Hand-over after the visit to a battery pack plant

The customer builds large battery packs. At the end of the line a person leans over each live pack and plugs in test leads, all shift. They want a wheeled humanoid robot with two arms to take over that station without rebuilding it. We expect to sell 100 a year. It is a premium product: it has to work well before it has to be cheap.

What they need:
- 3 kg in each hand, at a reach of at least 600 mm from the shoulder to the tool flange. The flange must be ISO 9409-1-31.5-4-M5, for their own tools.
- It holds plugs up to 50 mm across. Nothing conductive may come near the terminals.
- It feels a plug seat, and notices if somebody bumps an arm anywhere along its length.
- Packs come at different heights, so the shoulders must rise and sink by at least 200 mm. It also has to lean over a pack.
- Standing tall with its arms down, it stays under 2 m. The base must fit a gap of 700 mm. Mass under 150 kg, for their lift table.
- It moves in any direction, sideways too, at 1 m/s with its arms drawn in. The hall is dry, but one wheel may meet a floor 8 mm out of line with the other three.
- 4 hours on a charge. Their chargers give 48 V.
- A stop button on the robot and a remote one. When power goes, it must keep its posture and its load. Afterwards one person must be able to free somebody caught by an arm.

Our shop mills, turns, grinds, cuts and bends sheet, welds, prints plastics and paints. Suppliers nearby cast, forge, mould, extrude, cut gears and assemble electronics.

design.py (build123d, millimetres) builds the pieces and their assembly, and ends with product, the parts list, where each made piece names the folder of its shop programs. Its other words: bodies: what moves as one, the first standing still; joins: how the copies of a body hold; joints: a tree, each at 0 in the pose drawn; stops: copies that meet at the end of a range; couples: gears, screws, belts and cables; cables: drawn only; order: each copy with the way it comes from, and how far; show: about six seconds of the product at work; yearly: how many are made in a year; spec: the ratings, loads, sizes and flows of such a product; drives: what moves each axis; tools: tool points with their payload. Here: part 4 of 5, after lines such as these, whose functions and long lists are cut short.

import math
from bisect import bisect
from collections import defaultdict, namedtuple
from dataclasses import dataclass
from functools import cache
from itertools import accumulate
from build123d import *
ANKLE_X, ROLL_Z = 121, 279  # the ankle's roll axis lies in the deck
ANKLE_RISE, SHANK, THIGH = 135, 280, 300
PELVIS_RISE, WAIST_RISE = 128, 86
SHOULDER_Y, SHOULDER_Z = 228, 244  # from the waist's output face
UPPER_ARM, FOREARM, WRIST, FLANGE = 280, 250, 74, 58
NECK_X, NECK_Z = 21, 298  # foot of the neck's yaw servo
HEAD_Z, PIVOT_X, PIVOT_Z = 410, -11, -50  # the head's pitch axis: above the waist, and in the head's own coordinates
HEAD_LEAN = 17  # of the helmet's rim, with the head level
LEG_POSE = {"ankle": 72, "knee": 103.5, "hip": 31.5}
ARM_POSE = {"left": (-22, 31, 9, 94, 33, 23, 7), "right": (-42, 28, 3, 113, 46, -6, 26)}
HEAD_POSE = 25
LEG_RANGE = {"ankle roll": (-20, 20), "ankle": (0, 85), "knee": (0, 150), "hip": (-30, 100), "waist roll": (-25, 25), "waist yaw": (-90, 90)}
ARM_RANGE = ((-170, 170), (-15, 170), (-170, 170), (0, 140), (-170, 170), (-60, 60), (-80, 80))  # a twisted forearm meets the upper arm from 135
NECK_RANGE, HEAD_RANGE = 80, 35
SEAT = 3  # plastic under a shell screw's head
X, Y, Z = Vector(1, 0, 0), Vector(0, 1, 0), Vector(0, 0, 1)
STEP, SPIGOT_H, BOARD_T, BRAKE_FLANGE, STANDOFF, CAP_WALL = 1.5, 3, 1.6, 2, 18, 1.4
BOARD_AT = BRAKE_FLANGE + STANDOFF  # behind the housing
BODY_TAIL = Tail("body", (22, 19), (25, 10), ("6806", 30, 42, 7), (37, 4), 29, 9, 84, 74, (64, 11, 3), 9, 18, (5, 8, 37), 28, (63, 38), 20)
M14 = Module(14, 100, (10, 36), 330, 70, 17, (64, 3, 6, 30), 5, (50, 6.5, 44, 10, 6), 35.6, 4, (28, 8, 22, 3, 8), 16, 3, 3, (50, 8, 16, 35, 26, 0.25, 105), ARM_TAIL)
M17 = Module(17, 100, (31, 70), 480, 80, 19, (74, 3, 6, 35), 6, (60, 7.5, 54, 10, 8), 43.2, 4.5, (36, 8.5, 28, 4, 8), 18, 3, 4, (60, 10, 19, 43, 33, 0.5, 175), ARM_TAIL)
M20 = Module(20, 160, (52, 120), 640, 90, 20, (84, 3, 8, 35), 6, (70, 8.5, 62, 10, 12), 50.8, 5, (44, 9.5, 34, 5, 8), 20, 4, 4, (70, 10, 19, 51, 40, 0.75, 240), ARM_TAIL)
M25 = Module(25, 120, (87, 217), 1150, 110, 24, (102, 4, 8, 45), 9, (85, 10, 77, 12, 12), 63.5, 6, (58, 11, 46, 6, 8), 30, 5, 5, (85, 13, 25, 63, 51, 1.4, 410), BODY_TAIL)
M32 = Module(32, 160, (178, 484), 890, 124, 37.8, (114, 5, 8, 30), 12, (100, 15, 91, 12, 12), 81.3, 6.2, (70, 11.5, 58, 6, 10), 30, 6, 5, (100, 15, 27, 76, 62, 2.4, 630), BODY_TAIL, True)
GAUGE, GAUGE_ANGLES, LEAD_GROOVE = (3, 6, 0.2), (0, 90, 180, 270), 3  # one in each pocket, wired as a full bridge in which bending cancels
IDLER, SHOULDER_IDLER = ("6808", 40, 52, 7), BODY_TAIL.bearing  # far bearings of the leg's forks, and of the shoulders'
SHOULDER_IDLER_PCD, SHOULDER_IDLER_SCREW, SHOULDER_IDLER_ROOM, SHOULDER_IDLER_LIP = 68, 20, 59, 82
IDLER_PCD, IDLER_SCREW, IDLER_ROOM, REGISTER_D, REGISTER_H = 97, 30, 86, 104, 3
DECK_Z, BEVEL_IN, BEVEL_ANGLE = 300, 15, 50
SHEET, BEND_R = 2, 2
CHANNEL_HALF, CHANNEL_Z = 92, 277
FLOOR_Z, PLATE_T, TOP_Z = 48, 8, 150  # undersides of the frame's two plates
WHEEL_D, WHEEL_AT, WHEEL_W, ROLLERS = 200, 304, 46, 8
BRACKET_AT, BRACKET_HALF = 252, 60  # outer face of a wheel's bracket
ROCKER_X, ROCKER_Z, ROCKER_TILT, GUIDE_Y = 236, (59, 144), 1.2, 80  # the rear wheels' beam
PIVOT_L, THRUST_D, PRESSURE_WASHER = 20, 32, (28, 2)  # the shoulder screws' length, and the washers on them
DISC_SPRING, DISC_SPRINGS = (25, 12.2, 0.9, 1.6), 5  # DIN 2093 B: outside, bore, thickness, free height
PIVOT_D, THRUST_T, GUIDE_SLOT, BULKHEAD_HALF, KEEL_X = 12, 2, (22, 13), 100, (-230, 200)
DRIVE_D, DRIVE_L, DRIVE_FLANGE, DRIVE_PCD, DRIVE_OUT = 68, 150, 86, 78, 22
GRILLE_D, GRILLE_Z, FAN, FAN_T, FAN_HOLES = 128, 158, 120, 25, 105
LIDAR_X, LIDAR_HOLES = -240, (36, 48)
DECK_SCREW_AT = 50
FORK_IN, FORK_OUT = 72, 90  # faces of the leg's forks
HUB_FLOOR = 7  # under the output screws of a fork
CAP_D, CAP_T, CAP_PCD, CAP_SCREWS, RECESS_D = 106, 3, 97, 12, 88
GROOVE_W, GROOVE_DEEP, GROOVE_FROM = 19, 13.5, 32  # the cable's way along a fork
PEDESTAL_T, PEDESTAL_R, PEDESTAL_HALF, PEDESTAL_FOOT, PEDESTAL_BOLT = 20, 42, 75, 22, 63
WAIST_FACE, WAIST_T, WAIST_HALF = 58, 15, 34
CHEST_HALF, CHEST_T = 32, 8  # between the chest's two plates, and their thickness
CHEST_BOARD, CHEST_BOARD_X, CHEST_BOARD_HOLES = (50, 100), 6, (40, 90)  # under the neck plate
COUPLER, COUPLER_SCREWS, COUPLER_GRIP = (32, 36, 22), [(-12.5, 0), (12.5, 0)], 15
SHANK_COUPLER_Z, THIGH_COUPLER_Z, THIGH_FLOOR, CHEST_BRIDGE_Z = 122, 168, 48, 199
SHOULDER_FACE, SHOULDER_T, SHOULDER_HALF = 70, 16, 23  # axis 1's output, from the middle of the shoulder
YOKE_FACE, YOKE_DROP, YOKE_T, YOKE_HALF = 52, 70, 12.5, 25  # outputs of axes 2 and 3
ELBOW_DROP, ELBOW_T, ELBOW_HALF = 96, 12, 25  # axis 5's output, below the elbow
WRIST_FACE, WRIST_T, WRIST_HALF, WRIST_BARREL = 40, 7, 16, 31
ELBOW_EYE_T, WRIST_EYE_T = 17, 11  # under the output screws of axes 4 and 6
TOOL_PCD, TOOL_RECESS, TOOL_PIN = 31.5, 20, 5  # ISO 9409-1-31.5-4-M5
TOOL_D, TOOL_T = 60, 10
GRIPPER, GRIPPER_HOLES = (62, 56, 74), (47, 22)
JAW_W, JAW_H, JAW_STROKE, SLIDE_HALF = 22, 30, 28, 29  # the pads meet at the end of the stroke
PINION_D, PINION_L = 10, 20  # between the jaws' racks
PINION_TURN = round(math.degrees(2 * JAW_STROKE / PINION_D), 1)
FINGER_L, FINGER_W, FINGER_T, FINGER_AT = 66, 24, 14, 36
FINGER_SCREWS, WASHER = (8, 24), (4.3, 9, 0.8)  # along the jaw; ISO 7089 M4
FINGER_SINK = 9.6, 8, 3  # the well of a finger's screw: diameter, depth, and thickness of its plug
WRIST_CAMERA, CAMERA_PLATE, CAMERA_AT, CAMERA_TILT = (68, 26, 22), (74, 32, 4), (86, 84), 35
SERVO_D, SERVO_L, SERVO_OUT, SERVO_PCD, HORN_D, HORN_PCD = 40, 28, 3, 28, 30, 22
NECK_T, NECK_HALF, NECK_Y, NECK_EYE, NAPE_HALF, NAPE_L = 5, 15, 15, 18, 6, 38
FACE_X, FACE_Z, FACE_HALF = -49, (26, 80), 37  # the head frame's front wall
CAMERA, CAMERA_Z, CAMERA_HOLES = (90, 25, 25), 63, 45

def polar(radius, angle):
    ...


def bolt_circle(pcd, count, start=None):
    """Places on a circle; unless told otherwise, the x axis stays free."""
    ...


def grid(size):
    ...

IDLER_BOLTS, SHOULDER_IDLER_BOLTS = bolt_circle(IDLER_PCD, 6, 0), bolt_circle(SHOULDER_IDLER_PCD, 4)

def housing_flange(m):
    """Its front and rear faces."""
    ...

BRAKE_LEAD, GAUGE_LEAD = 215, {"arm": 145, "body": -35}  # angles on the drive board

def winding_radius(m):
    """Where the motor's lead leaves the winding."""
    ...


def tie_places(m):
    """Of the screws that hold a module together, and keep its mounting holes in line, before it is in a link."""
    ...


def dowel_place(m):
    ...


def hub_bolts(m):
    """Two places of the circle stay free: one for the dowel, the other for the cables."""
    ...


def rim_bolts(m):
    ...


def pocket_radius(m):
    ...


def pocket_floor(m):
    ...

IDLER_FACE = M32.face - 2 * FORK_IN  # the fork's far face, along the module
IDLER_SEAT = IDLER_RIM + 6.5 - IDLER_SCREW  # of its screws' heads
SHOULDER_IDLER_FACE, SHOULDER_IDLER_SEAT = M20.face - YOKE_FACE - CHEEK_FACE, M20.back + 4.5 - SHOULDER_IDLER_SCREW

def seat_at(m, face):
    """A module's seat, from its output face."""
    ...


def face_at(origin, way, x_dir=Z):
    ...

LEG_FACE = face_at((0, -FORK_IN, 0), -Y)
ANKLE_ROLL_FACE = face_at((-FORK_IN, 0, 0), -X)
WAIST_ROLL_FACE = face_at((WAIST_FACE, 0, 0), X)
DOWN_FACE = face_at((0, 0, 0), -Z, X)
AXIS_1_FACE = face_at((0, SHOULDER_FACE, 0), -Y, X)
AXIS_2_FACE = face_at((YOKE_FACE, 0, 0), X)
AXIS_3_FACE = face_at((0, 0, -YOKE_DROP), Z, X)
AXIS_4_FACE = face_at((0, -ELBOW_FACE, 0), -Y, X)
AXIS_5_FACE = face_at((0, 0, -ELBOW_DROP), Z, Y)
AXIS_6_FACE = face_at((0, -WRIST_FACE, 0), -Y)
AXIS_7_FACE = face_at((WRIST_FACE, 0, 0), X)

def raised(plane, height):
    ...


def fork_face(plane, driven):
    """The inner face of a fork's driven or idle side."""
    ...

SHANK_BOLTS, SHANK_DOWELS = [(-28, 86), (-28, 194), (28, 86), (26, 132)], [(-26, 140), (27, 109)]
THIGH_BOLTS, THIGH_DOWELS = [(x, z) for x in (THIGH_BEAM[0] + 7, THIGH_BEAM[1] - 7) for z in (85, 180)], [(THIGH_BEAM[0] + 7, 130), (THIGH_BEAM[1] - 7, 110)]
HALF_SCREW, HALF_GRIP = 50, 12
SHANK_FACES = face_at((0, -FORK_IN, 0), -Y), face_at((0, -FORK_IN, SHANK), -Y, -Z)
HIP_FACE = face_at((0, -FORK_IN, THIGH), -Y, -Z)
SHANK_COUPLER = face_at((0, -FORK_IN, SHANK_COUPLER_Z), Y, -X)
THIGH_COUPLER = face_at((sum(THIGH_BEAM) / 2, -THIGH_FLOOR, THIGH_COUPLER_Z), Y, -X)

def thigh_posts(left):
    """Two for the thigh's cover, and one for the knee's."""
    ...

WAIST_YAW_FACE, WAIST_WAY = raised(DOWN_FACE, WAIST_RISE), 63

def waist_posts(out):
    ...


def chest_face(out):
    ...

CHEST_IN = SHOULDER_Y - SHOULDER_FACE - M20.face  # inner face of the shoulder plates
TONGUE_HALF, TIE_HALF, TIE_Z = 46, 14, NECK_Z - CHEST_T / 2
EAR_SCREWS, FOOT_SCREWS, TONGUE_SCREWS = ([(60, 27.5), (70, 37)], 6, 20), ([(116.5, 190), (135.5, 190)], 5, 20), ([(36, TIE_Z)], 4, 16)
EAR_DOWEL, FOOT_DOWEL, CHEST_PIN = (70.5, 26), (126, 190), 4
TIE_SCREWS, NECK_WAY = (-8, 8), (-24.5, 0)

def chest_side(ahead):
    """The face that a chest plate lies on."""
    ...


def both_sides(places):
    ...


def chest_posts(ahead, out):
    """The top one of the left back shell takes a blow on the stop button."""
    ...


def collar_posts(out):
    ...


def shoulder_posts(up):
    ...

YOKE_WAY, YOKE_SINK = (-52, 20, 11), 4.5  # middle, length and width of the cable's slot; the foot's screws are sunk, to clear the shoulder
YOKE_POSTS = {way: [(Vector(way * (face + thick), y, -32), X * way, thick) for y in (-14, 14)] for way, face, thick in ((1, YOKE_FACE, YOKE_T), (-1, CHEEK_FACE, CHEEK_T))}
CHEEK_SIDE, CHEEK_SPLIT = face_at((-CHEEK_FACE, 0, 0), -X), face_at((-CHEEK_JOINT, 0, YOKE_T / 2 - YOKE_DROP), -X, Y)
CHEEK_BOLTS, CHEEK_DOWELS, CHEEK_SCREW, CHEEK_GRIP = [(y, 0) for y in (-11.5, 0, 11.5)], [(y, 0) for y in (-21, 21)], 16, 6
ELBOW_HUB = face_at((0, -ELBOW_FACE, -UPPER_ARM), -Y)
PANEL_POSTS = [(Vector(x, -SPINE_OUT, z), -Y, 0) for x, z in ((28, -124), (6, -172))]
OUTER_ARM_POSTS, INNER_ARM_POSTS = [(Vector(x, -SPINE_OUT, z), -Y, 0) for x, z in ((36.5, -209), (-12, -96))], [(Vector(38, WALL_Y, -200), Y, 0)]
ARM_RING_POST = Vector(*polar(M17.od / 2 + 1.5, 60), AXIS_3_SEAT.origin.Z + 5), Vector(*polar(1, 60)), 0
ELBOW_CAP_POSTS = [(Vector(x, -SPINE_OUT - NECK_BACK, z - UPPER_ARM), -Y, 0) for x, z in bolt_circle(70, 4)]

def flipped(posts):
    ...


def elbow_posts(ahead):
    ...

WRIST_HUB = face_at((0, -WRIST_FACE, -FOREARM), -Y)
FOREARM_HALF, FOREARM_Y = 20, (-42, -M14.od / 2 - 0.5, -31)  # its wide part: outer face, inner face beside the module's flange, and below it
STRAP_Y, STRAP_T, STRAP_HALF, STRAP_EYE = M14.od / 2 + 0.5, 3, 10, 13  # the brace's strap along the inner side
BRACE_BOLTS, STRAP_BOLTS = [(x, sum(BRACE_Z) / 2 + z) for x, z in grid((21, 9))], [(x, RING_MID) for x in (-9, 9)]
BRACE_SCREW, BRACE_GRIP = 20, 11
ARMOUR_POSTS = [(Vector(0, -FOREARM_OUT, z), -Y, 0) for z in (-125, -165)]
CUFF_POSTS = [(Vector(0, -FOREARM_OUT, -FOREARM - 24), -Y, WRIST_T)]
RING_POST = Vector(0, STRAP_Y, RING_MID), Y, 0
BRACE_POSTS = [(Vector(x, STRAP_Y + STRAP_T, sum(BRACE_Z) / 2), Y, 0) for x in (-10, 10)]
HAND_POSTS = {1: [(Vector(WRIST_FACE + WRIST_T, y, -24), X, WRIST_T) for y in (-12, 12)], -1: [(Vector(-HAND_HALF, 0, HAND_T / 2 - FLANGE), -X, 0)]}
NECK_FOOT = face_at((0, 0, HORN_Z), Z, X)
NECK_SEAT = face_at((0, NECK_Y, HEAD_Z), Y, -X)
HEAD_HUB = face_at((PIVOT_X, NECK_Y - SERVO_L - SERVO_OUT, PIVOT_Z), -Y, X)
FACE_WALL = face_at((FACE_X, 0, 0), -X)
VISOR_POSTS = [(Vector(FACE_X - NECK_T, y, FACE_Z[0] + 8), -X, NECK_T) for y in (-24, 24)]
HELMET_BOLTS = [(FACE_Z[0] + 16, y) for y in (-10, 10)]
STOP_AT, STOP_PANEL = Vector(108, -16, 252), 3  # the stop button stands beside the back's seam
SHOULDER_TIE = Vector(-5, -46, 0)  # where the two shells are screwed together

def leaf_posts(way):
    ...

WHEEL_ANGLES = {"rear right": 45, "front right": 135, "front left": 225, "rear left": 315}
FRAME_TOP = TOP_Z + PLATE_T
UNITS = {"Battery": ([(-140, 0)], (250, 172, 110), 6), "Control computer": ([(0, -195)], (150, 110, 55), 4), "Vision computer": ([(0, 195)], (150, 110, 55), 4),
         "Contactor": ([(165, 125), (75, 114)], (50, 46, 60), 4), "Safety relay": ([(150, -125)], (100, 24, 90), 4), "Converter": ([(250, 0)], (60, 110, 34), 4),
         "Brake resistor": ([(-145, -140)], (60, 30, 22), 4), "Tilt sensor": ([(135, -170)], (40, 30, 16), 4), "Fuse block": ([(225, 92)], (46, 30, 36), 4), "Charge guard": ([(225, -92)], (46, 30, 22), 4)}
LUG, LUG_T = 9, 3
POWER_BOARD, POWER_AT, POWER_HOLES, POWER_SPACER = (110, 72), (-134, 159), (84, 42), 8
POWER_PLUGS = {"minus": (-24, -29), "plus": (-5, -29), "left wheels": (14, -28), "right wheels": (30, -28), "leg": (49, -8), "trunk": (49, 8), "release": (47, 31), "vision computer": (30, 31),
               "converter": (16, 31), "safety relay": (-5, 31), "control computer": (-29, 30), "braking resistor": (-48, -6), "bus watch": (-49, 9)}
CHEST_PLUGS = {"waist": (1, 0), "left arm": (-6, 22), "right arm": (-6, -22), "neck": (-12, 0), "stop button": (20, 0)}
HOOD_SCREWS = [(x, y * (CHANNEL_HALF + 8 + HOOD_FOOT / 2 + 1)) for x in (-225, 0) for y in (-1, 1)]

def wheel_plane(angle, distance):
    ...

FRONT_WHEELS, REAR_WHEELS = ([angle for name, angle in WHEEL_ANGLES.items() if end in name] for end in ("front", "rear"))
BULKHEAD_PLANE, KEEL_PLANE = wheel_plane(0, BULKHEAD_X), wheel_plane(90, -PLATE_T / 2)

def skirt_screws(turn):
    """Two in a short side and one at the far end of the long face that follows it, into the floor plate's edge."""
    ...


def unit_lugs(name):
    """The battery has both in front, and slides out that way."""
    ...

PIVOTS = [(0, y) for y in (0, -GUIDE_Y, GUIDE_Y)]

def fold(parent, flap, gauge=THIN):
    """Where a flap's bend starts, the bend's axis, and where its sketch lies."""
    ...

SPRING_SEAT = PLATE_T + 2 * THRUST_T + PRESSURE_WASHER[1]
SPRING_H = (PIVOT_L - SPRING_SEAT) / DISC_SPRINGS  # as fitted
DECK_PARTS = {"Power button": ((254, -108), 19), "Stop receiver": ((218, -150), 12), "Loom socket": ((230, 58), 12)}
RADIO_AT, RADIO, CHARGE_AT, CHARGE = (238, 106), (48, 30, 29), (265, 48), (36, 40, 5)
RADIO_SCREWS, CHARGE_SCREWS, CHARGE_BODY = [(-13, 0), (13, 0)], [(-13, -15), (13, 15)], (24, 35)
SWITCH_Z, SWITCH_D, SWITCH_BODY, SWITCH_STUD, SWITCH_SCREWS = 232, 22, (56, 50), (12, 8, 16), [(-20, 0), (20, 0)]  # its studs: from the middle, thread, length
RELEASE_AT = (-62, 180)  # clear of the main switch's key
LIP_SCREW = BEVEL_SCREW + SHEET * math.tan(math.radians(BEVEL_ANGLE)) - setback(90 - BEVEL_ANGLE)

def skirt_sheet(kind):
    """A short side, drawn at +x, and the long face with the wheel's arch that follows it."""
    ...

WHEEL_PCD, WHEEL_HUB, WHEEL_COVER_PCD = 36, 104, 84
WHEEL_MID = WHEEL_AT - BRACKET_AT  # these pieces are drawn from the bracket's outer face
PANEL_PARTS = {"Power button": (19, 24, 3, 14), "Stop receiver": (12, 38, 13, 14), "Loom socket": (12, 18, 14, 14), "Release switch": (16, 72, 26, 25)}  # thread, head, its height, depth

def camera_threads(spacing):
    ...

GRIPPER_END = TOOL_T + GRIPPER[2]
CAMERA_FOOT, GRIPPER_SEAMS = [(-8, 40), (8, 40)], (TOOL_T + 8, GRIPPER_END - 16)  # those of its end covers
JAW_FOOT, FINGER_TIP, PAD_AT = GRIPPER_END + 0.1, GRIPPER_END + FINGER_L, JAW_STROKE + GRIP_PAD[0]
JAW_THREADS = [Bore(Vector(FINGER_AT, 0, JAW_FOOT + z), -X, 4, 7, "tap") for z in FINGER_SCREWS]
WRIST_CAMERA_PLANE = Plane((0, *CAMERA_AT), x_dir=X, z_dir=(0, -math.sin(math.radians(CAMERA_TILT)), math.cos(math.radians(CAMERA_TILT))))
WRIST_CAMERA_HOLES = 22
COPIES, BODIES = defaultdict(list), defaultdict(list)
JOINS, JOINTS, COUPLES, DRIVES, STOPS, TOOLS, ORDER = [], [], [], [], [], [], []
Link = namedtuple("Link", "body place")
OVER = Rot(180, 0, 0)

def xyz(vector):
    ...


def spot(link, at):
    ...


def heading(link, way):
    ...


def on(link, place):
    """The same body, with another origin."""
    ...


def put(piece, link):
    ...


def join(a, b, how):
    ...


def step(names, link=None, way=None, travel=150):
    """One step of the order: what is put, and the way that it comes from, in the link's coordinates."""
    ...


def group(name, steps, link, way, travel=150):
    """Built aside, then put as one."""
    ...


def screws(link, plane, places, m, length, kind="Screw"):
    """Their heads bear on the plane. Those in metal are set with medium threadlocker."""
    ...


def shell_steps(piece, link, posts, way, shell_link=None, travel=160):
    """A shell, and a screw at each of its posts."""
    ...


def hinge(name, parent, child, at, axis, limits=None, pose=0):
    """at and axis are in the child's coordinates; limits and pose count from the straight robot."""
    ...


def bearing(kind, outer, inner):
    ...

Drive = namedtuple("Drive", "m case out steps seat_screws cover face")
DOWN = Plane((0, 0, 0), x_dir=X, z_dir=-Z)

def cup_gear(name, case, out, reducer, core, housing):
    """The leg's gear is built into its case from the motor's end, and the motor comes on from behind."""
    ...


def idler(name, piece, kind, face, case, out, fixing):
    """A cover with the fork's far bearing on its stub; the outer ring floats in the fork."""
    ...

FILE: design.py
def module(name, m, holder, face, turner, hub, speed):
    """A whole joint module, screwed to the holder; its output turns the other link. The joint itself is listed first."""
    t, joint = m.tail, next(j for j in JOINTS if j["name"] == name)
    case, out = on(holder, seat_at(m, face).location * Rot(0, 0, 90 * m.cup)), on(turner, seat_at(m, hub))
    spin = Link(name + " rotor", case.place)
    tail, spin_tail, out_tail = (on(link, Pos(0, 0, m.back) * OVER) for link in (case, spin, out))
    housing, stator, flange = (put(f"{piece} {m.size}", case) for piece in ("Housing", "Stator", "Front flange"))
    shaft, rotor = put(f"Motor shaft {m.size}", spin), put(f"Rotor {m.size}", spin)
    sensor, tube = put(f"Torque sensor {m.size}", out), put(f"Cable tube {m.size}", out)
    gauges = [put("Strain gauge", on(out, Rot(0, 0, angle) * Pos(pocket_radius(m), 0, pocket_floor(m)))) for angle in GAUGE_ANGLES]
    rear, front = (bearing(t.bearing, on(case, Pos(0, 0, z)), on(spin, Pos(0, 0, z))) for z in (m.floor - t.bearing[3], m.roof))
    bush = put(f"Bush {t.name}", on(spin, Pos(0, 0, m.board + 4.5)))
    grommet = put(f"Grommet {t.name}", on(out, Pos(0, 0, m.face)))
    seal = put(f"Seal {t.name}", on(case, Pos(0, 0, m.roof + t.bearing[3] + 1.5)))
    reducer = [put(f"Reducer ring {m.size}", case), put(f"Reducer output {m.size}", out), put(f"Wave generator {m.size}", spin)]
    brake = [put(f"Brake magnet {t.name}", tail), put(f"Brake armature {t.name}", spin_tail)]
    rings = [put(f"Motor encoder ring {t.name}", spin_tail), put(f"Output encoder ring {t.name}", out_tail)]
    dowel = put(f"Dowel {m.dowel}x{DOWEL_L[m.dowel]}", on(out, Pos(*dowel_place(m), m.face + 4 - DOWEL_L[m.dowel])))
    board, posts = put(f"Drive board {t.name}", on(tail, Pos(0, 0, BOARD_AT))), bolt_circle(t.pcd, 3, 0)
    for a, b in ((stator, housing), (rotor, shaft), (front[0], flange), (tube, sensor), (grommet, sensor), (rings[0], brake[1]), (rings[1], tube), *((gauge, sensor) for gauge in gauges)):
        join(a, b, "glue")
    for a, b in ((rear[1], shaft), (front[1], shaft), (bush, shaft), (seal, flange), (reducer[2], shaft), (brake[1], shaft), (dowel, sensor)):
        join(a, b, "press")
    # The bearings are pressed on by their inner rings, and the seal goes in last. The wave generator is pressed on with the shaft's tail on the anvil.
    core = [step(shaft), step(rotor, case, -Z, 80), step(bush, case, -Z, 20), step(rear, case, -Z, 40), step(front, case, Z, 50), step(flange, case, Z, 60), step(seal, case, Z, 40)]
    motor = [step(housing), step(stator, case, Z, 50)]
    if m.cup:
        steps = cup_gear(name, case, out, reducer, core, motor)
    else:
        steps = [*motor, *group(name + " core", core, case, Z, 100), step(reducer, case, Z, 60), screws(case, DOWN.offset(-housing_flange(m)[1]), tie_places(m), 3, 20 if t is BODY_TAIL else 16)]
    # The brake's armature is pressed on while the shaft's nose can still stand on the anvil, so that no bearing carries the force
    steps += [step(brake, tail, Z, 30), step([put("Standoff", on(tail, Pos(*p, BRAKE_FLANGE))) for p in posts], tail, Z, 20),
              *group(name + " sensor", [step(sensor), step(gauges, case, Z, 20), step(tube, case, -Z, 30), step(grommet, case, Z, 20), step(dowel, case, Z, 20)], case, Z, 140),
              screws(out, Plane.XY.offset(m.out[1] + m.rim), rim_bolts(m), m.mount[1], m.out[3]), step(rings[0], tail, Z, 20), step(rings[1], tail, Z, 20),
              step(board, tail, Z, 20), screws(tail, Plane.XY.offset(BOARD_AT + BOARD_T), posts, 3, 6)]
    if m.cup:
        cover = idler(name, "Idler cover", IDLER, IDLER_FACE, case, out, (DOWN.offset(-IDLER_SEAT), IDLER_BOLTS, 4, IDLER_SCREW))
    elif face is AXIS_2_FACE:
        cover = idler(name, "Shoulder idler", SHOULDER_IDLER, SHOULDER_IDLER_FACE, case, out, (DOWN.offset(-SHOULDER_IDLER_SEAT), SHOULDER_IDLER_BOLTS, 3, SHOULDER_IDLER_SCREW))
    else:
        cap = put(f"Module cap {t.name}", on(tail, Pos(0, 0, BOARD_AT + BOARD_T)))
        join(cap, board, "snap")
        cover = [step(cap, tail, Z, 15)]
    JOINTS.append({"name": spin.body, "type": "hinge", "on": holder.body, "moves": spin.body, "at": spot(case, (0, 0, 0)), "axis": joint["axis"]})
    COUPLES.append({"follows": spin.body, "drive": name, "ratio": (-m.ratio if m.cup else m.ratio + 1) * (1 if joint["on"] == holder.body else -1), "between": [reducer[2], reducer[1]], "unit": True})
    DRIVES.append({"joint": name, "by": [stator, rotor], "rated": m.torque[0], "peak": m.torque[1], "speed": speed, "brake": True})
    seat_screws = screws(case, Plane.XY.offset(m.wall), bolt_circle(m.mount[0], m.mount[2]), m.mount[1], m.mount[3])
    return Drive(m, case, out, (name + " module", steps), seat_screws, cover, on(turner, hub))


DOWEL_L = {3: 10, 4: 12, 5: 14, 6: 16}


def seated(drive, aside=None):
    """The module goes into its seat from behind, and is screwed from the front. Its plugs go in, and then its cover goes on."""
    way = [-Z * (drive.m.face + 6), aside * 150] if aside else -Z
    cover = [step(drive.cover[0]["put"], drive.case, [-Z * 15, aside * 150])] if aside else drive.cover
    return [*group(*drive.steps, drive.case, way, 130), drive.seat_screws, *cover]


def hub_screws(drive, thick):
    m = drive.m
    length = max(n for n in (10, 12, 14, 16, 20, 25) if n < thick + m.hub[1])
    return screws(drive.face, Plane.XY.offset(thick), hub_bolts(m), m.hub[3], length)


BASE = Link("base", Location())
BODIES[BASE.body] = []
ANKLE = Link("ankle", Pos(ANKLE_X, 0, ROLL_Z))
SHANK_LINK = Link("shank", ANKLE.place * Pos(0, 0, ANKLE_RISE) * Rot(0, -LEG_POSE["ankle"], 0))
THIGH_LINK = Link("thigh", SHANK_LINK.place * Pos(0, 0, SHANK) * Rot(0, LEG_POSE["knee"], 0))
PELVIS = Link("pelvis", THIGH_LINK.place * Pos(0, 0, THIGH) * Rot(0, -LEG_POSE["hip"], 0))
WAIST = Link("waist", PELVIS.place * Pos(0, 0, PELVIS_RISE))
CHEST = Link("chest", WAIST.place * Pos(0, 0, WAIST_RISE))
NECK = Link("neck", CHEST.place * Pos(NECK_X, 0, 0))
HEAD_LINK = Link("head", NECK.place * Pos(0, 0, HEAD_Z) * Rot(0, -HEAD_POSE - HEAD_LEAN, 0) * Pos(-PIVOT_X, 0, -PIVOT_Z))
ROLL_BASE = on(BASE, ANKLE.place)
for name, parent, child, axis in (("ankle roll", BASE, ANKLE, X), ("ankle", ANKLE, SHANK_LINK, -Y), ("knee", SHANK_LINK, THIGH_LINK, Y), ("hip", THIGH_LINK, PELVIS, -Y), ("waist roll", PELVIS, WAIST, X), ("waist yaw", WAIST, CHEST, Z)):
    hinge(name, parent, child, (0, 0, 0), axis, LEG_RANGE[name], LEG_POSE.get(name, 0))
# Reaching over a bench with both hands loaded asks up to 260 N m of the ankle, standing. The safety controller keeps the leg out of the far leans, which ask 460 and would tip the base.
LEG_DRIVES = {"ankle roll": module("ankle roll", M32, ANKLE, ANKLE_ROLL_FACE, ROLL_BASE, ANKLE_ROLL_FACE, 90),
              "ankle": module("ankle", M32, ANKLE, raised(LEG_FACE, ANKLE_RISE), SHANK_LINK, SHANK_FACES[0], 90),
              "knee": module("knee", M32, THIGH_LINK, LEG_FACE, SHANK_LINK, SHANK_FACES[1], 90),
              "hip": module("hip", M32, PELVIS, LEG_FACE, THIGH_LINK, HIP_FACE, 90),
              "waist roll": module("waist roll", M25, PELVIS, raised(WAIST_ROLL_FACE, PELVIS_RISE), WAIST, WAIST_ROLL_FACE, 120),
              "waist yaw": module("waist yaw", M25, CHEST, DOWN_FACE, WAIST, WAIST_YAW_FACE, 120)}


def panel_part(name, link, panel):
    return [step(put(name, link), link, Z, 45), step(put(f"Panel nut M{PANEL_PARTS[name][0]}", on(link, Pos(0, 0, -panel))), link, -Z, 45)]


POWER_BOARD_AT, CHEST_BOARD_AT = on(BASE, Pos(*POWER_AT, FRAME_TOP)), on(CHEST, Pos(CHEST_BOARD_X, 0, NECK_Z - CHEST_T) * OVER)


def board_steps(name, link, holes):
    return [step([put("Spacer", on(link, Pos(*p))) for p in grid(holes)], link, Z, 30), step(put(name, on(link, Pos(0, 0, POWER_SPACER))), link, Z, 60),
            screws(link, Plane.XY.offset(POWER_SPACER + BOARD_T), grid(holes), 3, 16)]


ROCKER = Link("rocker", Location())


def build_rocker():
    """It turns on the middle one of three shoulder screws, and the outer two guide and stop it. Disc springs take up the plate's scatter and press
    friction washers on both its faces: it holds 80 N m, and gives way only where a wheel would otherwise lose the floor."""
    face = on(BASE, BULKHEAD_PLANE.offset(PLATE_T))
    rocker, bush = put("Rocker", ROCKER), put("Pivot bush", Link(ROCKER.body, face.place * Pos(0, 0, THRUST_T)))
    inner, outer = ([put("Thrust washer", on(face, Pos(*p, z))) for p in PIVOTS] for z in (0, THRUST_T + PLATE_T))
    stack = [[put("Pressure washer", on(face, Pos(*p, SPRING_SEAT - PRESSURE_WASHER[1]))) for p in PIVOTS]]
    stack += [[put("Disc spring", on(face, Pos(*p, SPRING_SEAT + (k + k % 2) * SPRING_H) * Rot(180 * (k % 2), 0, 0))) for p in PIVOTS] for k in range(DISC_SPRINGS)]
    pivots = [put("Pivot screw", on(face, Pos(*p))) for p in PIVOTS]
    join(bush, rocker, "press")
    hinge(ROCKER.body, BASE, ROCKER, (ROCKER_X - PLATE_T / 2, 0, WHEEL_D / 2), X, (-ROCKER_TILT, ROCKER_TILT))
    JOINTS[-1]["holds_by"] = [outer[0], rocker]
    STOPS.extend({"joint": ROCKER.body, "at": way * ROCKER_TILT, "between": [rocker, screw]} for way, screw in zip((1, -1), pivots[1:]))
    return [step(inner, BASE, X, 20), *group("rocker with bush", [step(rocker), step(bush, BASE, X, 20)], BASE, X, 100), step(outer, BASE, X, 20), *(step(layer, BASE, X, 20) for layer in stack), step(pivots, BASE, X, 50)]


def build_frame():
    floor, top = put("Floor plate", BASE), put("Top plate", BASE)
    steps = [step(floor)]
    for name, plane in (("Keel", KEEL_PLANE), ("Bulkhead", BULKHEAD_PLANE), *(("Wheel bracket", wheel_plane(angle, BRACKET_AT - PLATE_T)) for angle in FRONT_WHEELS)):
        upright = put(name, on(BASE, plane))
        join(upright, floor, "weld")  # MIG, into the slots from outside
        join(upright, top, "weld")
        steps.append(step(upright, BASE, Z))
    steps += [step(top, BASE, Z), *build_rocker()]
    for name, (places, _, m) in UNITS.items():
        for unit in (on(BASE, Pos(*at, FRAME_TOP)) for at in places):
            steps += [step(put(name, unit), BASE, Z), screws(unit, Plane.XY.offset(LUG_T), unit_lugs(name), m, 10)]
    return steps + board_steps("Power board", POWER_BOARD_AT, POWER_HOLES)


def build_ankle():
    roll, pitch = LEG_DRIVES["ankle roll"], LEG_DRIVES["ankle"]
    steps = [step(put("Ankle housing", ANKLE)), *seated(roll), *seated(pitch), step(put("Front pedestal", ROLL_BASE), BASE, -X, 60), hub_screws(roll, HUB_FLOOR),
             step(put("Rear pedestal", ROLL_BASE), BASE, X, 60)]
    feet = grid((2 * FORK_IN + PEDESTAL_T, 2 * PEDESTAL_BOLT))
    return [*group("ankle", steps, BASE, Z, 200), screws(ROLL_BASE, Plane.XY.offset(FRAME_TOP + PEDESTAL_FOOT - ROLL_Z), feet, 8, 30)]


def build_covers():
    lidar = on(BASE, Pos(LIDAR_X, 0, CHANNEL_Z))
    steps = group("hood", [step(put("Battery hood", BASE)), step([put("Lidar body", lidar), put("Lidar dome", lidar)], BASE, Z), screws(lidar, Plane((0, 0, -SHEET), z_dir=-Z, x_dir=X), grid(LIDAR_HOLES), 3, 6)], BASE, Z)
    steps.append(screws(BASE, Plane.XY.offset(FRAME_TOP + SHEET), HOOD_SCREWS, 4, 8))
    deck_screws = []
    for turn, kind in ((0, "rear"), (90, "side"), (180, "front"), (270, "side")):
        panel, (place, _, (face,)) = on(BASE, Rot(0, 0, turn)), skirt_sheet(kind)
        lip = on(panel, fold(fold(place, face)[2], face.flaps[0])[2])
        skirt = put(f"{kind.title()} skirt", panel)
        nuts = [put("Clinch nut M4", on(lip, Pos(t, LIP_SCREW, -SHEET) * OVER)) for t in (-DECK_SCREW_AT, DECK_SCREW_AT)]
        for nut in nuts:
            join(nut, skirt, "press")
        parts = [step(skirt), step(nuts, lip, -Z, 10)]
        if kind == "side":
            grille = on(panel, place * Pos(0, GRILLE_Z))
            parts += [step(put("Fan", on(grille, Pos(0, 0, -SHEET) * OVER)), grille, -Z, 40), screws(grille, Plane.XY, [(t, -FAN_HOLES / 2) for t in (-FAN_HOLES / 2, FAN_HOLES / 2)], 4, 12, "Button screw")]
        if kind == "rear":
            switch = on(panel, place * Pos(0, SWITCH_Z, -SHEET))
            parts += [step(put("Main switch", switch), switch, -Z, 30), screws(switch, Plane.XY.offset(SHEET), SWITCH_SCREWS, 4, 8, "Button screw"), *panel_part("Release switch", on(panel, place * Pos(*RELEASE_AT)), SHEET)]
        steps += group(f"skirt at {turn}", parts, panel, Vector(*polar(1, 22.5)), 120) + [screws(BASE, p, [(0, 0)], 4, 8, "Button screw") for p in skirt_screws(turn)]
        deck_screws.append(screws(lip, Plane.XY.offset(SHEET), [(t, LIP_SCREW) for t in (-DECK_SCREW_AT, DECK_SCREW_AT)], 4, 8, "Button screw"))
    parts = [step(put("Deck", BASE))]
    for name, (at, _) in DECK_PARTS.items():
        parts += panel_part(name, on(BASE, Pos(*at, DECK_Z)), SHEET)
    for name, at, places in (("Radio", RADIO_AT, RADIO_SCREWS), ("Charge socket", CHARGE_AT, CHARGE_SCREWS)):
        unit = on(BASE, Pos(*at, DECK_Z))
        parts += [step(put(name, unit), BASE, Z), screws(unit, Plane((0, 0, -SHEET), z_dir=-Z, x_dir=X), [(x, -y) for x, y in places], 3, 5)]
    return steps + group("deck", parts, BASE, Z, 250) + deck_screws + [step(put("Antenna", on(BASE, Pos(*RADIO_AT, DECK_Z))), BASE, Z, 20)]


def build_wheel(name, angle):
    fixed = on(ROCKER if angle in REAR_WHEELS else BASE, wheel_plane(angle, BRACKET_AT))
    wheel = Link(name + " wheel", fixed.place)
    drive, cover = [put("Wheel drive case", fixed), put("Wheel drive output", wheel)], on(wheel, Pos(0, 0, WHEEL_MID + 17))
    hinge(wheel.body, fixed, wheel, (0, 0, 0), Z)
    DRIVES.append({"joint": wheel.body, "by": drive, "rated": 20, "peak": 50, "speed": 900, "brake": True})
    return [step(drive, fixed, Z, 220), screws(fixed, Plane.XY.offset(6), bolt_circle(DRIVE_PCD, 4), 4, 12),
            step([put("Wheel hub", wheel), put("Wheel rollers", wheel)], fixed, Z, 80), screws(wheel, Plane.XY.offset(DRIVE_OUT + 11), bolt_circle(WHEEL_PCD, 4), 5, 20),
            step(put("Wheel cover", cover), fixed, Z, 30), screws(cover, Plane.XY.offset(4), bolt_circle(WHEEL_COVER_PCD, 2), 3, 8, "Countersunk screw")]


def coupler(link, plane):
    seat = on(link, plane)
    return [step(put("Harness coupler", seat), seat, Z, 30), screws(seat, Plane.XY.offset(COUPLER_GRIP), COUPLER_SCREWS, 3, 20)]


def closed_link(link, left, right, bolts, dowels):
    """Dowels in the left half, then the right half over the idler bearings, and the screws."""
    pins = [put("Dowel 6x16", on(link, Plane((x, -8, z), z_dir=Y))) for x, z in dowels]
    for pin in pins:
        join(pin, left, "press")
    return [step(pins, link, Y, 30), step(right, link, Y),
            screws(link, Plane((0, HALF_SCREW - HALF_GRIP, 0), x_dir=X, z_dir=Y), [(x, -z) for x, z in bolts], 6, HALF_SCREW)]


def build_leg():
    """Each group is wired and shut on the bench. The tails of its leads go through the next link's eye, and meet that group's at a coupler before the link is closed."""
    ankle, knee, hip, roll = (LEG_DRIVES[name] for name in ("ankle", "knee", "hip", "waist roll"))
    thigh, shank = put("Left thigh", THIGH_LINK), put("Left shank", SHANK_LINK)
    steps = [step(thigh), *coupler(THIGH_LINK, THIGH_COUPLER), *seated(knee), *group("pelvis", [step(put("Pelvis housing", PELVIS)), *seated(hip), *seated(roll._replace(cover=[]))], BASE, Y), hub_screws(hip, HUB_FLOOR),
             *closed_link(THIGH_LINK, thigh, put("Right thigh", THIGH_LINK), THIGH_BOLTS, THIGH_DOWELS)]
    for hand, out in (("Left", -Y), ("Right", Y)):
        posts = thigh_posts(hand == "Left")
        steps += shell_steps(f"{hand} thigh cover", THIGH_LINK, posts[:2], out) + shell_steps(f"{hand} knee cover", THIGH_LINK, posts[2:], out)
    steps = [step(shank, BASE, -Y), hub_screws(ankle, HUB_FLOOR), *coupler(SHANK_LINK, SHANK_COUPLER), *group("thigh", steps, BASE, Y, 220), hub_screws(knee, HUB_FLOOR),
             *closed_link(SHANK_LINK, shank, put("Right shank", SHANK_LINK), SHANK_BOLTS, SHANK_DOWELS)]
    for face in SHANK_FACES:
        for left in (True, False):
            cap = on(SHANK_LINK, fork_face(face, left).offset(FORK_OUT - FORK_IN - CAP_T))
            steps += [step(put("Leg cap", cap), cap, Z, 20), screws(cap, Plane.XY.offset(CAP_T), bolt_circle(CAP_PCD, CAP_SCREWS), 3, 8, "Countersunk screw")]
    return steps


def servo(name, fixed, moving):
    parts = [put("Neck servo case", fixed), put("Neck servo horn", moving)]
    DRIVES.append({"joint": name, "by": parts, "rated": 2, "peak": 5, "speed": 120, "brake": False})
    ring = put("Friction ring", on(fixed, Pos(0, 0, SERVO_L)))
    join(ring, parts[0], "glue")
    next(j for j in JOINTS if j["name"] == name)["holds_by"] = [ring, parts[1]]  # without power
    return [step(parts, fixed, Z, 60), step(ring, fixed, Z, 20)]

def arm_links(hand):
    """Links 1 to 7. The right arm is the left one with its links turned half round."""
    q, out = ARM_POSE[hand], -1 if hand == "left" else 1
    moves = [Pos(0, out * SHOULDER_Y, SHOULDER_Z) * Rot(0, q[0], 0), Rot(out * q[1], 0, 0), Rot(0, 0, out * q[2]), Pos(0, 0, -UPPER_ARM) * Rot(0, q[3], 0),
             Rot(0, 0, out * q[4]), Pos(0, 0, -FOREARM) * Rot(0, q[5], 0), Pos(0, 0, -WRIST) * Rot(out * q[6], 0, 0)]
    links, place = [CHEST], CHEST.place
    for k, (move, axis, part) in enumerate(zip(moves, (Y, X * out, Z * out, Y, Z * out, Y, X * out), ("shoulder", "yoke", "upper arm", "elbow", "forearm", "wrist", "hand"))):
        place *= move
        hinge(f"{hand} arm {k + 1}", links[-1], Link(f"{hand} {part}", place), (0, 0, 0), axis, ARM_RANGE[k], q[k])
        links.append(Link(f"{hand} {part}", place * (Location() if hand == "left" or k == 1 else Rot(0, 0, 180) if k else OVER)))
    return links


def arm_drives(hand, a):
    faces = ((M20, a[0], chest_face(-Y if hand == "left" else Y), a[1], AXIS_1_FACE), (M20, a[1], AXIS_2_FACE, a[2], AXIS_2_FACE), (M17, a[3], AXIS_3_FACE, a[2], AXIS_3_FACE),
             (M17, a[4], AXIS_4_FACE, a[3], ELBOW_HUB), (M14, a[5], AXIS_5_FACE, a[4], AXIS_5_FACE), (M14, a[6], AXIS_6_FACE, a[5], WRIST_HUB), (M14, a[6], raised(AXIS_7_FACE, -WRIST), a[7], AXIS_7_FACE))
    return [None, *(module(f"{hand} arm {k + 1}", *face, 120 if k < 2 else 180) for k, face in enumerate(faces))]


ARMS = {hand: arm_links(hand) for hand in ARM_POSE}
ARM_DRIVES = {hand: arm_drives(hand, ARMS[hand]) for hand in ARM_POSE}


def tool_of(hand):
    return on(ARMS[hand][7], Pos(0, 0, -FLANGE) * OVER * Rot(0, 0, 90))


def build_hand(hand):
    link, tool = ARMS[hand][7], tool_of(hand)
    plate, pin, case = put("Gripper plate", tool), put("Dowel 5x14", on(tool, Pos(0, -TOOL_PCD / 2, -5))), put("Gripper case", tool)
    join(pin, plate, "press")
    slides = [Link(f"{hand} finger {k + 1}", tool.place * Rot(0, 0, 180 * k)) for k in range(2)]
    jaws, shaft = [put("Gripper jaw", slide) for slide in slides], Link(f"{hand} gripper", tool.place)
    pinion = put("Gripper pinion", shaft)
    hinge(shaft.body, link, shaft, (0, 0, GRIPPER_END - PINION_L), Z, (0, PINION_TURN))
    steps = [step(put("Hand bracket", link)), *group(f"{hand} gripper plate", [step(plate), step(pin, tool, -Z, 20)], tool, Z, 30), screws(tool, Plane.XY.offset(TOOL_T - 5.2), bolt_circle(TOOL_PCD, 4), 5, 12),
             step([case, pinion, *jaws], tool, Z, 30), screws(tool, DOWN, grid(GRIPPER_HOLES), 3, 16)]
    for slide, jaw in zip(slides, jaws):
        JOINTS.append({"name": slide.body, "type": "slide", "on": link.body, "moves": slide.body, "at": spot(slide, (0, 0, GRIPPER_END)), "axis": heading(slide, -X), "range": [0, JAW_STROKE]})
        STOPS.append({"joint": slide.body, "at": 0, "between": [jaw, case]})
        COUPLES.append({"follows": slide.body, "drive": shaft.body, "ratio": JAW_STROKE / PINION_TURN, "between": [jaw, pinion], "unit": True})
        finger, pad = put("Finger", slide), put("Grip pad", slide)
        join(pad, finger, "glue")  # self-adhesive
        outside, places = Plane.YZ.offset(FINGER_AT + FINGER_T), [(h.at.Y, h.at.Z) for h in JAW_THREADS]
        seat, lids = outside.offset(-FINGER_SINK[1]), [put("Finger plug", on(on(slide, outside.offset(-FINGER_SINK[2])), Pos(*p))) for p in places]
        for lid in lids:
            join(lid, finger, "glue")  # silicone
        steps += [step(finger, slide, X, 30), step([put("Washer M4", on(on(slide, seat), Pos(*p))) for p in places], slide, X, 10), screws(slide, seat.offset(WASHER[2]), places, 4, 12), step(lids, slide, X, 10), step(pad, slide, -X, 10)]
    DRIVES.append({"joint": shaft.body, "by": [case, pinion], "rated": 1.4, "peak": 1.4, "speed": 570, "brake": True})  # 140 N and 50 mm a second at each finger
    TOOLS.append({"on": case, "at": spot(tool, (0, 0, FINGER_TIP - 10)), "payload_kg": 3})
    eye = on(tool, WRIST_CAMERA_PLANE)
    camera = [step(put("Camera bracket", tool)), step(put("Wrist camera", eye), eye, Z, 30), screws(eye, Plane((0, 0, -CAMERA_PLATE[2]), x_dir=X, z_dir=-Z), [(h.at.X, 0) for h in camera_threads(WRIST_CAMERA_HOLES)], 3, 8)]
    return steps + group(f"{hand} camera", camera, tool, Y, 60) + [screws(tool, Plane((0, GRIPPER[1] / 2 + 5, 0), x_dir=X, z_dir=Y), [(x, -z) for x, z in CAMERA_FOOT], 3, 10)]


def build_arm(hand):
    """From the hand inward, on a bench; then onto the shoulder."""
    a, d, left = ARMS[hand], ARM_DRIVES[hand], hand == "left"
    steps = [step(put("Wrist housing", a[6])), *seated(d[6]), *seated(d[7]), *group(f"{hand} hand", build_hand(hand), a[7], X, 100), hub_screws(d[7], WRIST_T),
             *shell_steps("Rear hand shell", a[7], HAND_POSTS[1], X), *shell_steps("Front hand shell", a[7], HAND_POSTS[-1], -X)]
    steps = [step(put("Forearm link", a[5])), *seated(d[5], X), *group(f"{hand} wrist", steps, a[5], Y), hub_screws(d[6], WRIST_EYE_T), step(put("Forearm brace", a[5]), a[5], Y, 90),
             screws(a[5], Plane.XZ.offset(BRACE_GRIP - FOREARM_Y[2]), BRACE_BOLTS, 4, BRACE_SCREW),
             screws(a[5], face_at((0, STRAP_Y + STRAP_T, 0), Y), [(z, x) for x, z in STRAP_BOLTS], 3, 8, "Countersunk screw")]
    steps = [step(put("Elbow bracket", a[4])), *group(f"{hand} forearm", steps, a[4], -Z, 60), hub_screws(d[5], ELBOW_T), *seated(d[4]),
             *shell_steps("Front elbow shell", a[4], elbow_posts(-X), -X), *shell_steps("Rear elbow shell", a[4], elbow_posts(X), X)]
    steps += shell_steps("Inner forearm shell", a[5], [RING_POST, *BRACE_POSTS], Y) + shell_steps("Outer forearm shell", a[5], CUFF_POSTS, -Y) + shell_steps("Outer forearm panel", a[5], ARMOUR_POSTS, -Y)
    for name, way in (("Front", -X), ("Rear", X)):
        steps += [step(put(f"{name} forearm panel", a[5]), a[5], way, 40), *(screws(a[5], Plane(at + way * SEAT, z_dir=way), [(0, 0)], 0, 10, "Tapping screw") for at, _, _ in leaf_posts(way))]
    posts = (lambda given: given) if left else flipped
    steps = [step(put(f"{hand.title()} upper arm link", a[3])), *seated(d[3], Y), *group(f"{hand} elbow", steps, a[3], Y), hub_screws(d[4], ELBOW_EYE_T),
             *shell_steps(f"{hand.title()} inner arm shell", a[3], posts([*INNER_ARM_POSTS, ARM_RING_POST]), Y), *shell_steps(f"{hand.title()} outer arm shell", a[3], posts(OUTER_ARM_POSTS), -Y),
             *shell_steps(f"{hand.title()} deltoid panel", a[3], posts(PANEL_POSTS), -Y), *shell_steps("Elbow cap", a[3], ELBOW_CAP_POSTS, -Y)]
    yoke, pins = put("Shoulder yoke", a[2]), [put(f"Dowel 4x{DOWEL_L[4]}", on(a[2], CHEEK_SPLIT.location * Pos(*p, -6))) for p in CHEEK_DOWELS]
    for pin in pins:
        join(pin, yoke, "press")
    steps = [step(yoke), step(pins, a[2], -X, 20), *group(f"{hand} upper arm", steps, a[2], -Z, 60), hub_screws(d[3], YOKE_T - YOKE_SINK)]
    return [*group(f"{hand} arm", steps, a[2], X, 250), hub_screws(d[2], YOKE_T), step(put("Yoke cheek", a[2]), a[2], -X, 40),
            screws(a[2], CHEEK_SPLIT.offset(CHEEK_GRIP), CHEEK_BOLTS, 5, CHEEK_SCREW) | {"travel": 80},
            *shell_steps("Rear yoke shell", a[2], YOKE_POSTS[1], X), *shell_steps("Front yoke shell", a[2], YOKE_POSTS[-1], -X)]


def chest_dowels(plate, place, out=None):
    """Pressed into a plate's ears or foot, for the chest plates."""
    steps = []
    for ahead in (X, -X):
        sides = [on(CHEST, chest_side(ahead).location * Pos(*p, -6)) for p in both_sides([place]) if not out or chest_side(ahead).from_local_coords(p).dot(out) > 0]
        pins = [put(f"Dowel {CHEST_PIN}x{DOWEL_L[CHEST_PIN]}", link) for link in sides]
        for pin in pins:
            join(pin, plate, "press")
        steps.append(step(pins, CHEST, ahead, 20))
    return steps


def chest_screws(ahead, fixing):
    return screws(CHEST, chest_side(ahead).offset(CHEST_T), both_sides(fixing[0]), *fixing[1:])


def build_trunk():
    yaw, roll = LEG_DRIVES["waist yaw"], LEG_DRIVES["waist roll"]
    hinge("neck yaw", CHEST, NECK, (0, 0, NECK_Z), Z, (-NECK_RANGE, NECK_RANGE))
    foot, waist = Pos(0, 0, NECK_Z), put("Waist plate", CHEST)
    steps = [step(waist), *chest_dowels(waist, EAR_DOWEL), *seated(yaw), step(put("Chest plate", on(CHEST, chest_side(X))), CHEST, X, 40), chest_screws(X, EAR_SCREWS),
             *coupler(CHEST, face_at((CHEST_HALF, 0, CHEST_BRIDGE_Z), -X, Y))]
    tilt = on(CHEST, raised(chest_side(-X).offset(CHEST_T), CHEST_BRIDGE_Z))
    for hand, out in (("left", -Y), ("right", Y)):
        plate = put("Shoulder plate", on(CHEST, Rot(0, 0, 180 * (hand == "right"))))
        steps += group(f"{hand} shoulder plate", [step(plate), *chest_dowels(plate, FOOT_DOWEL, out), *seated(ARM_DRIVES[hand][1])], CHEST, -X, 120)
    neck = [step(put("Neck plate", CHEST)), *servo("neck yaw", on(CHEST, Pos(NECK_X, 0) * foot), on(NECK, foot)),
            screws(CHEST, Plane((NECK_X, 0, NECK_Z - CHEST_T), x_dir=X, z_dir=-Z), bolt_circle(SERVO_PCD, 3, 60), 3, 14), *board_steps("Chest board", CHEST_BOARD_AT, CHEST_BOARD_HOLES)]
    steps += [chest_screws(X, FOOT_SCREWS), *group("neck plate", neck, CHEST, Z, 80), chest_screws(X, TONGUE_SCREWS),
              *(screws(CHEST, face_at(out * (CHEST_IN + M20.wall) + Z * TIE_Z, out, X), [(x, 0) for x in TIE_SCREWS], 4, 14) for out in (Y, -Y)),
              step(put("Chest plate", on(CHEST, chest_side(-X))), CHEST, -X, 40), *(chest_screws(-X, fixing) for fixing in (EAR_SCREWS, FOOT_SCREWS, TONGUE_SCREWS)),
              step(put("Tilt sensor", tilt), tilt, Z, 30), screws(tilt, Plane.XY.offset(LUG_T), unit_lugs("Tilt sensor"), 4, 10), step(put("Waist bracket", WAIST), BASE, -Z, 40), hub_screws(yaw, WAIST_T)]
    # The trunk's lead and the camera's go straight up through the shut yaw module, to the chest's coupler. The roll module is shut last, when the yaw module's lead is plugged in.
    steps = [*group("trunk", steps, BASE, X, 200), hub_screws(roll, WAIST_T), *roll.cover]
    for hand, out in (("left", -Y), ("right", Y)):
        link, d = ARMS[hand][1], ARM_DRIVES[hand]
        steps += [*shell_steps(f"{hand.title()} waist cover", WAIST, waist_posts(out), out), step(put("Shoulder bracket", link), link, -Y, 60), hub_screws(d[1], SHOULDER_T), *seated(d[2]),
                  *shell_steps("Lower shoulder shell", link, shoulder_posts(-Z), -Z, travel=80), *shell_steps("Upper shoulder shell", link, shoulder_posts(Z), Z, travel=80),
                  screws(link, Plane(SHOULDER_TIE + Z * SEAT), [(0, 0)], 0, 10, "Tapping screw")]
    for hand, out in (("Left", -Y), ("Right", Y)):
        steps += shell_steps(f"{hand} chest shell", CHEST, chest_posts(-X, out), -X)
        back = shell_steps(f"{hand} back shell", CHEST, chest_posts(X, out), X)
        if hand == "Left":
            button = on(CHEST, face_at(STOP_AT, X))
            parts = [step(back[0]["put"]), step([put("Stop button body", button), put("Stop button head", button)], BASE, X, 40), step(put("Panel nut M16", on(button, Pos(0, 0, -STOP_PANEL))), BASE, -X, 30)]
            back[:1] = group("back with stop button", parts, BASE, X)
        steps += back
    return steps


def build_head():
    hinge("head pitch", NECK, HEAD_LINK, (PIVOT_X, 0, PIVOT_Z), -Y, (-HEAD_RANGE, HEAD_RANGE), HEAD_POSE)
    seat = face_at(NECK_SEAT.origin, -Y, -X)
    eye, front = on(HEAD_LINK, face_at((FACE_X - NECK_T, 0, CAMERA_Z), -X, Y)), FACE_WALL.offset(NECK_T)
    frame = [step(put("Head frame", HEAD_LINK)), step(put("Head camera", eye), eye, Z, 40), screws(eye, Plane((0, 0, -NECK_T), x_dir=X, z_dir=-Z), [(h.at.X, 0) for h in camera_threads(CAMERA_HOLES)], 3, 8)]
    return [step(put("Neck bracket", NECK), BASE, Z), screws(NECK, NECK_FOOT.offset(NECK_T), bolt_circle(HORN_PCD, 3, 30), 3, 10),
            *servo("head pitch", on(NECK, seat), on(HEAD_LINK, face_at((PIVOT_X, NECK_Y, PIVOT_Z), -Y, X))), screws(NECK, NECK_SEAT.offset(NECK_T), bolt_circle(SERVO_PCD, 3, 60), 3, 10),
            *group("head frame", frame, BASE, -Y, 100), screws(HEAD_LINK, HEAD_HUB.offset(NECK_T), bolt_circle(HORN_PCD, 3, 30), 3, 10),
            *(s for hand, out in (("Left", -Y), ("Right", Y)) for s in shell_steps(f"{hand} collar", CHEST, collar_posts(out), [out * 28 + Z * 5, out * 70 + X * 40 + Z * 170])),
            step(put("Helmet", HEAD_LINK), HEAD_LINK, [X * 30 + Z * 15, X * 100 + Z * 100]), screws(HEAD_LINK, front, HELMET_BOLTS, 0, 10, "Long tapping screw"), *shell_steps("Visor", HEAD_LINK, VISOR_POSTS, -X)]


ORDER += build_frame() + build_ankle() + build_covers() + [s for name, angle in WHEEL_ANGLES.items() for s in build_wheel(name, angle)]
ORDER += build_leg() + build_trunk() + build_head() + build_arm("left") + build_arm("right")
for name, between in (("ankle roll", ("Ankle housing", "Front pedestal")), ("ankle", ("Ankle housing", "Left shank")), ("knee", ("Left thigh", "Left shank")), ("hip", ("Pelvis housing", "Left thigh"))):
    STOPS.extend({"joint": name, "at": end - LEG_POSE.get(name, 0), "between": [f"{piece}-1" for piece in between]} for end in LEG_RANGE[name])


# ================================================================ cables
# Each is tied down near its plugs and has slack at the joints; ties and plugs are left out
CABLES, BEND = [], 3.1  # radius of a bend, in diameters
LEG_BUS, ARM_BUS, COAX = 6, 4, 1.6


def stops_of(legs):
    return [(link.body, Vector(spot(link, p))) for link, *points in legs for p in points]


def cable(d, *legs, finish="black rubber"):
    """Straight runs with a bend at each corner. A leg is a link and corners in its coordinates."""
    stops = stops_of(legs)
    ways = [(b - a).normalized() for (_, a), (_, b) in zip(stops, stops[1:])]
    through = [(*stops[0], ways[0])]
    for (body, at), before, after in zip(stops[1:], ways, ways[1:]):
        back = BEND * d * math.tan(math.radians(before.get_angle(after) / 2))
        through += [(body, at - before * back, before), (body, at + after * back, after)]
    through.append((*stops[-1], ways[-1]))
    through = [p for p, q in zip(through, [None, *through]) if not q or (p[1] - q[1]).length > 0.2]
    CABLES.append({"d": d, "finish": finish, "through": [[body, xyz(at), xyz(way)] for body, at, way in through]})


def loom(d, *legs):
    """A cable that hangs free, in a smooth curve through its points."""
    stops = stops_of(legs)
    ways = [(b - a).normalized() for (_, a), (_, b) in zip(stops, stops[1:])]
    CABLES.append({"d": d, "finish": "black rubber", "through": [[body, xyz(at), xyz((u + v).normalized())] for (body, at), u, v in zip(stops, [ways[0], *ways], [*ways, ways[-1]])]})


def plug_z(m, d):
    return m.end + 0.3 + d / 2


def axial(drive, d, way):
    """From a socket of the drive's board to its axis, for the cable tube or the hole in the cap."""
    z = plug_z(drive.m, d)
    return drive.case, Vector(0, 0, z) + way * (BEND * d + 0.5), (0, 0, z)


def radial(drive, d, way, reach):
    """From a socket of the drive's board out through a window of its cap."""
    z = Z * plug_z(drive.m, d)
    return drive.case, z + way * (drive.m.tail.od / 2 - 9), z + way * reach


def back(leg):
    return leg[0], *leg[:0:-1]


def plug(board, at, *heights):
    """A socket on a board, and points straight above it."""
    return board, *((*at, POWER_SPACER + BOARD_T + h) for h in (0, *heights))


def module_leads(drive):
    m, t = drive.m, drive.m.tail
    cable(t.lead[0], (drive.case, (-t.lead[2], 0, m.board), (-winding_radius(m), 0, m.floor + 1)), finish="red plastic")
    brake = polar(t.lead[2], -BRAKE_LEAD)
    cable(1.2, (drive.case, (*brake, m.back - BRAKE_FLANGE), (*brake, m.board)), finish="yellow plastic")
    wall, groove, low, angle = t.tube[1] / 2 - 0.8, m.face - LEAD_GROOVE / 2, m.board - BOARD_T - 1, -GAUGE_LEAD[t.name]
    cable(0.8, (drive.out, (pocket_radius(m), 0, pocket_floor(m) + GAUGE[2]), (pocket_radius(m), 0, groove), (wall, 0, groove), (wall, 0, m.out[1])),
          (drive.case, (*polar(wall, angle), m.back), *((*polar(r, angle), low) for r in (wall, wall + 5))), finish="blue plastic")
    for first, second in zip(GAUGE_ANGLES, GAUGE_ANGLES[1:]):
        angles = first + 4, first + 31, second - 31, second - 4
        over = [(*polar(pocket_radius(m), angle), m.out[1] + m.rim + 0.9) for angle in angles]
        start, end = ((x, y, pocket_floor(m) + GAUGE[2]) for x, y, _ in (over[0], over[-1]))
        cable(0.8, (drive.out, start, *over, end), finish="blue plastic")


def abreast(hops, shift):
    """The hops of a route, moved sideways: across its bends, and flat on the drive boards."""
    corners = [(k, link, Vector(spot(link, p))) for k, hop in enumerate(hops) for link, *points in hop for p in points]
    moved, last = [[] for _ in hops], Z
    for i, (k, link, at) in enumerate(corners):
        a, b, c = (corner[2] for corner in corners[min(max(i - 1, 0), len(corners) - 3):][:3])
        flat = any(link is drive.case for drive in LEG_DRIVES.values()) or link is SHANK_LINK or link is THIGH_LINK
        across = Vector(heading(link, X)) if flat else Vector(heading(link, Y)) if link is CHEST else (b - a).cross(c - b).normalized()
        last = across * math.copysign(1, across.dot(last))
        moved[k].append((Link(link.body, Location()), at + last * shift))
    return moved


def leg_harness():
    """Three leads side by side: the leg's, from board to board; the trunk's and the head camera's, which pass the boards. All three part at the couplers."""
    d, (roll, ankle, knee, hip, waist, yaw) = LEG_BUS, LEG_DRIVES.values()
    fork, half, middle = d / 2 - FORK_IN - GROOVE_DEEP, COUPLER[1] / 2, COUPLER[2] / 2

    def ends(seat):
        """Of a coupler, lower end first: a point before it, and its face."""
        return [[seat.offset(middle).origin + Z * way * (half + run) for run in (8, 0)] for way in (-1, 1)]

    shank, thigh, chest = ends(SHANK_COUPLER), ends(THIGH_COUPLER), ends(face_at((CHEST_HALF, 0, CHEST_BRIDGE_Z), -X, Y))
    hops = [[(BASE, (-78, 112, 198), (38, 112, 198), (38, 80, 198), (16, 52, 198), (16, 0, 205), (16, 0, ROLL_Z)), back(axial(roll, d, Y))],
            [radial(roll, d, -Y, 72), (ANKLE, (38, 38, 66)), back(radial(ankle, d, Y, 70))],
            [axial(ankle, d, -Y), (SHANK_LINK, (0, fork, 0), (0, fork, 72), *shank[0])],
            [(SHANK_LINK, *shank[1][::-1], (0, fork, 172), (0, fork, SHANK)), back(axial(knee, d, Y))],
            [radial(knee, d, -Y, 66), (THIGH_LINK, (-5, 35, 100), thigh[0][0] - Z * 14, thigh[0][1])],
            [(THIGH_LINK, *thigh[1][::-1], (-10, -28, 230), (-3, -66, 230), (0, fork, 246), (0, fork, THIGH)), back(axial(hip, d, Y))],
            [radial(hip, d, -Y, 66), (PELVIS, (-58, 61, 92)), back(radial(waist, d, -Y, 58))],
            [axial(waist, d, Y), (WAIST, (85, 0, 0), (85, 0, WAIST_WAY), (0, 0, WAIST_WAY)), back(axial(yaw, d, -Y))],
            [(yaw.case, (0, 0, yaw.m.end)), (CHEST, (0, 0, 140), *chest[0])],
            [(CHEST, *chest[1][::-1])]]

    def through(shift, start, end):
        """From coupler to coupler, past the sockets of the boards between."""
        run = abreast(hops, shift)[start:end]
        return [run[0][0], *(leg for hop in run for leg in hop[1:-1]), run[-1][-1]]

    for k, hop in enumerate(abreast(hops, -3.9)[:8]):
        cable(d, *[plug(POWER_BOARD_AT, POWER_PLUGS["leg"], 26.5)] * (k == 0), *hop)
    trunk = d, 2.2, "black rubber", [plug(POWER_BOARD_AT, POWER_PLUGS["trunk"], 32.6), (BASE, (-83, 140, 200.2))], [back(plug(CHEST_BOARD_AT, CHEST_PLUGS["waist"], 20))]
    camera = COAX, 6.1, "green plastic", [(BASE, (-70, 140, 204), (-76, 128, 204))], [
        (CHEST, (NECK_WAY[0], 2.6, 235), (NECK_WAY[0], 2.6, 318), (-12, 4, 345)), (NECK, (-23.5, 4, 388), (-23.5, 4, 425), (0, 0, HEAD_Z + 36)), (HEAD_LINK, (-10, 0, CAMERA_Z), (FACE_X - NECK_T, 0, CAMERA_Z))]
    for thick, shift, finish, first, last in (trunk, camera):
        for legs in ([*first, *through(shift, 0, 3)], through(shift, 3, 5), through(shift, 5, 9), [*through(shift, 9, 10), *last]):
            cable(thick, *legs, finish=finish)
    front = -CHEST_HALF - CHEST_T - 8  # the chest's tilt sensor is the last on the leg's line
    cable(3, radial(yaw, 3, Y, 64), (CHEST, (0, -64, 160), (-20, -44, 166), (front, -44, 166), (front, -8, 166), (front, -8, CHEST_BRIDGE_Z - 15)), finish="yellow plastic")


def arm_harness(hand):
    a, j, d, left = ARMS[hand], ARM_DRIVES[hand], ARM_BUS, hand == "left"
    out = -Y if left else Y
    window = Y if heading(j[1].case, Y)[2] < 0 else -Y
    cable(d, plug(CHEST_BOARD_AT, CHEST_PLUGS[f"{hand} arm"], 110), back(radial(j[1], d, window, 66)))
    cable(d, axial(j[1], d, -window), (a[1], (0, 46, 0)), back(radial(j[2], d, -Y, 46)))
    cable(d, axial(j[2], d, Y), (a[2], (66.8, 0, 0), (66.8, 0, -44), (52, 0, -59.4), (0, 0, -59.4)), back(axial(j[3], d, Y)))
    cable(d, radial(j[3], d, -Y, 37), (a[3], (0, -37, -186), (0, -54, -206), (0, -54, -UPPER_ARM)), back(axial(j[4], d, -Y)))
    cable(d, radial(j[4], d, -Y, 37.5), (a[4], (0, 22, -37.5), (0, 0, -62)), back(axial(j[5], d, Y)))
    cable(d, axial(j[5], d, -Y), (a[5], (0, -10, -205), (0, -48, -205), (0, -48, -FOREARM)), back(axial(j[6], d, -Y)))
    cable(d, radial(j[6], d, Y, 32), (a[6], (-31.5, 28.5, -10.5), (-21, 22.5, -24), (-23, 21, -49.5), (-31.5, 31.5, -65.5)), back(radial(j[7], d, -Y, 32.5)))
    cable(d, axial(j[7], d, Y), (a[7], (49.7, 0, 0), (49.7, 0, -40), (41.5, 0, -47), (0, 0, -47), (0, 0, -FLANGE - TOOL_T)))


def trunk_harness():
    servo, way = NECK_X - SERVO_D / 2, NECK_WAY[0] - 0.5
    cable(3, plug(CHEST_BOARD_AT, CHEST_PLUGS["neck"], 30), (CHEST, (way, 0, NECK_Z - 47.6), (way, 0, NECK_Z + 11), (servo, 0, NECK_Z + 11)))
    cable(3, (CHEST, (servo, 0, NECK_Z + 22), (-12, 0, NECK_Z + 22), (-12, 0, 346)), (NECK, (0, 0, 372), (0, 0, HEAD_Z - SERVO_D / 2)))
    cable(3, plug(CHEST_BOARD_AT, CHEST_PLUGS["stop button"], 28.4), (CHEST, (55, STOP_AT.Y, STOP_AT.Z), STOP_AT - X * 28), finish="yellow plastic")
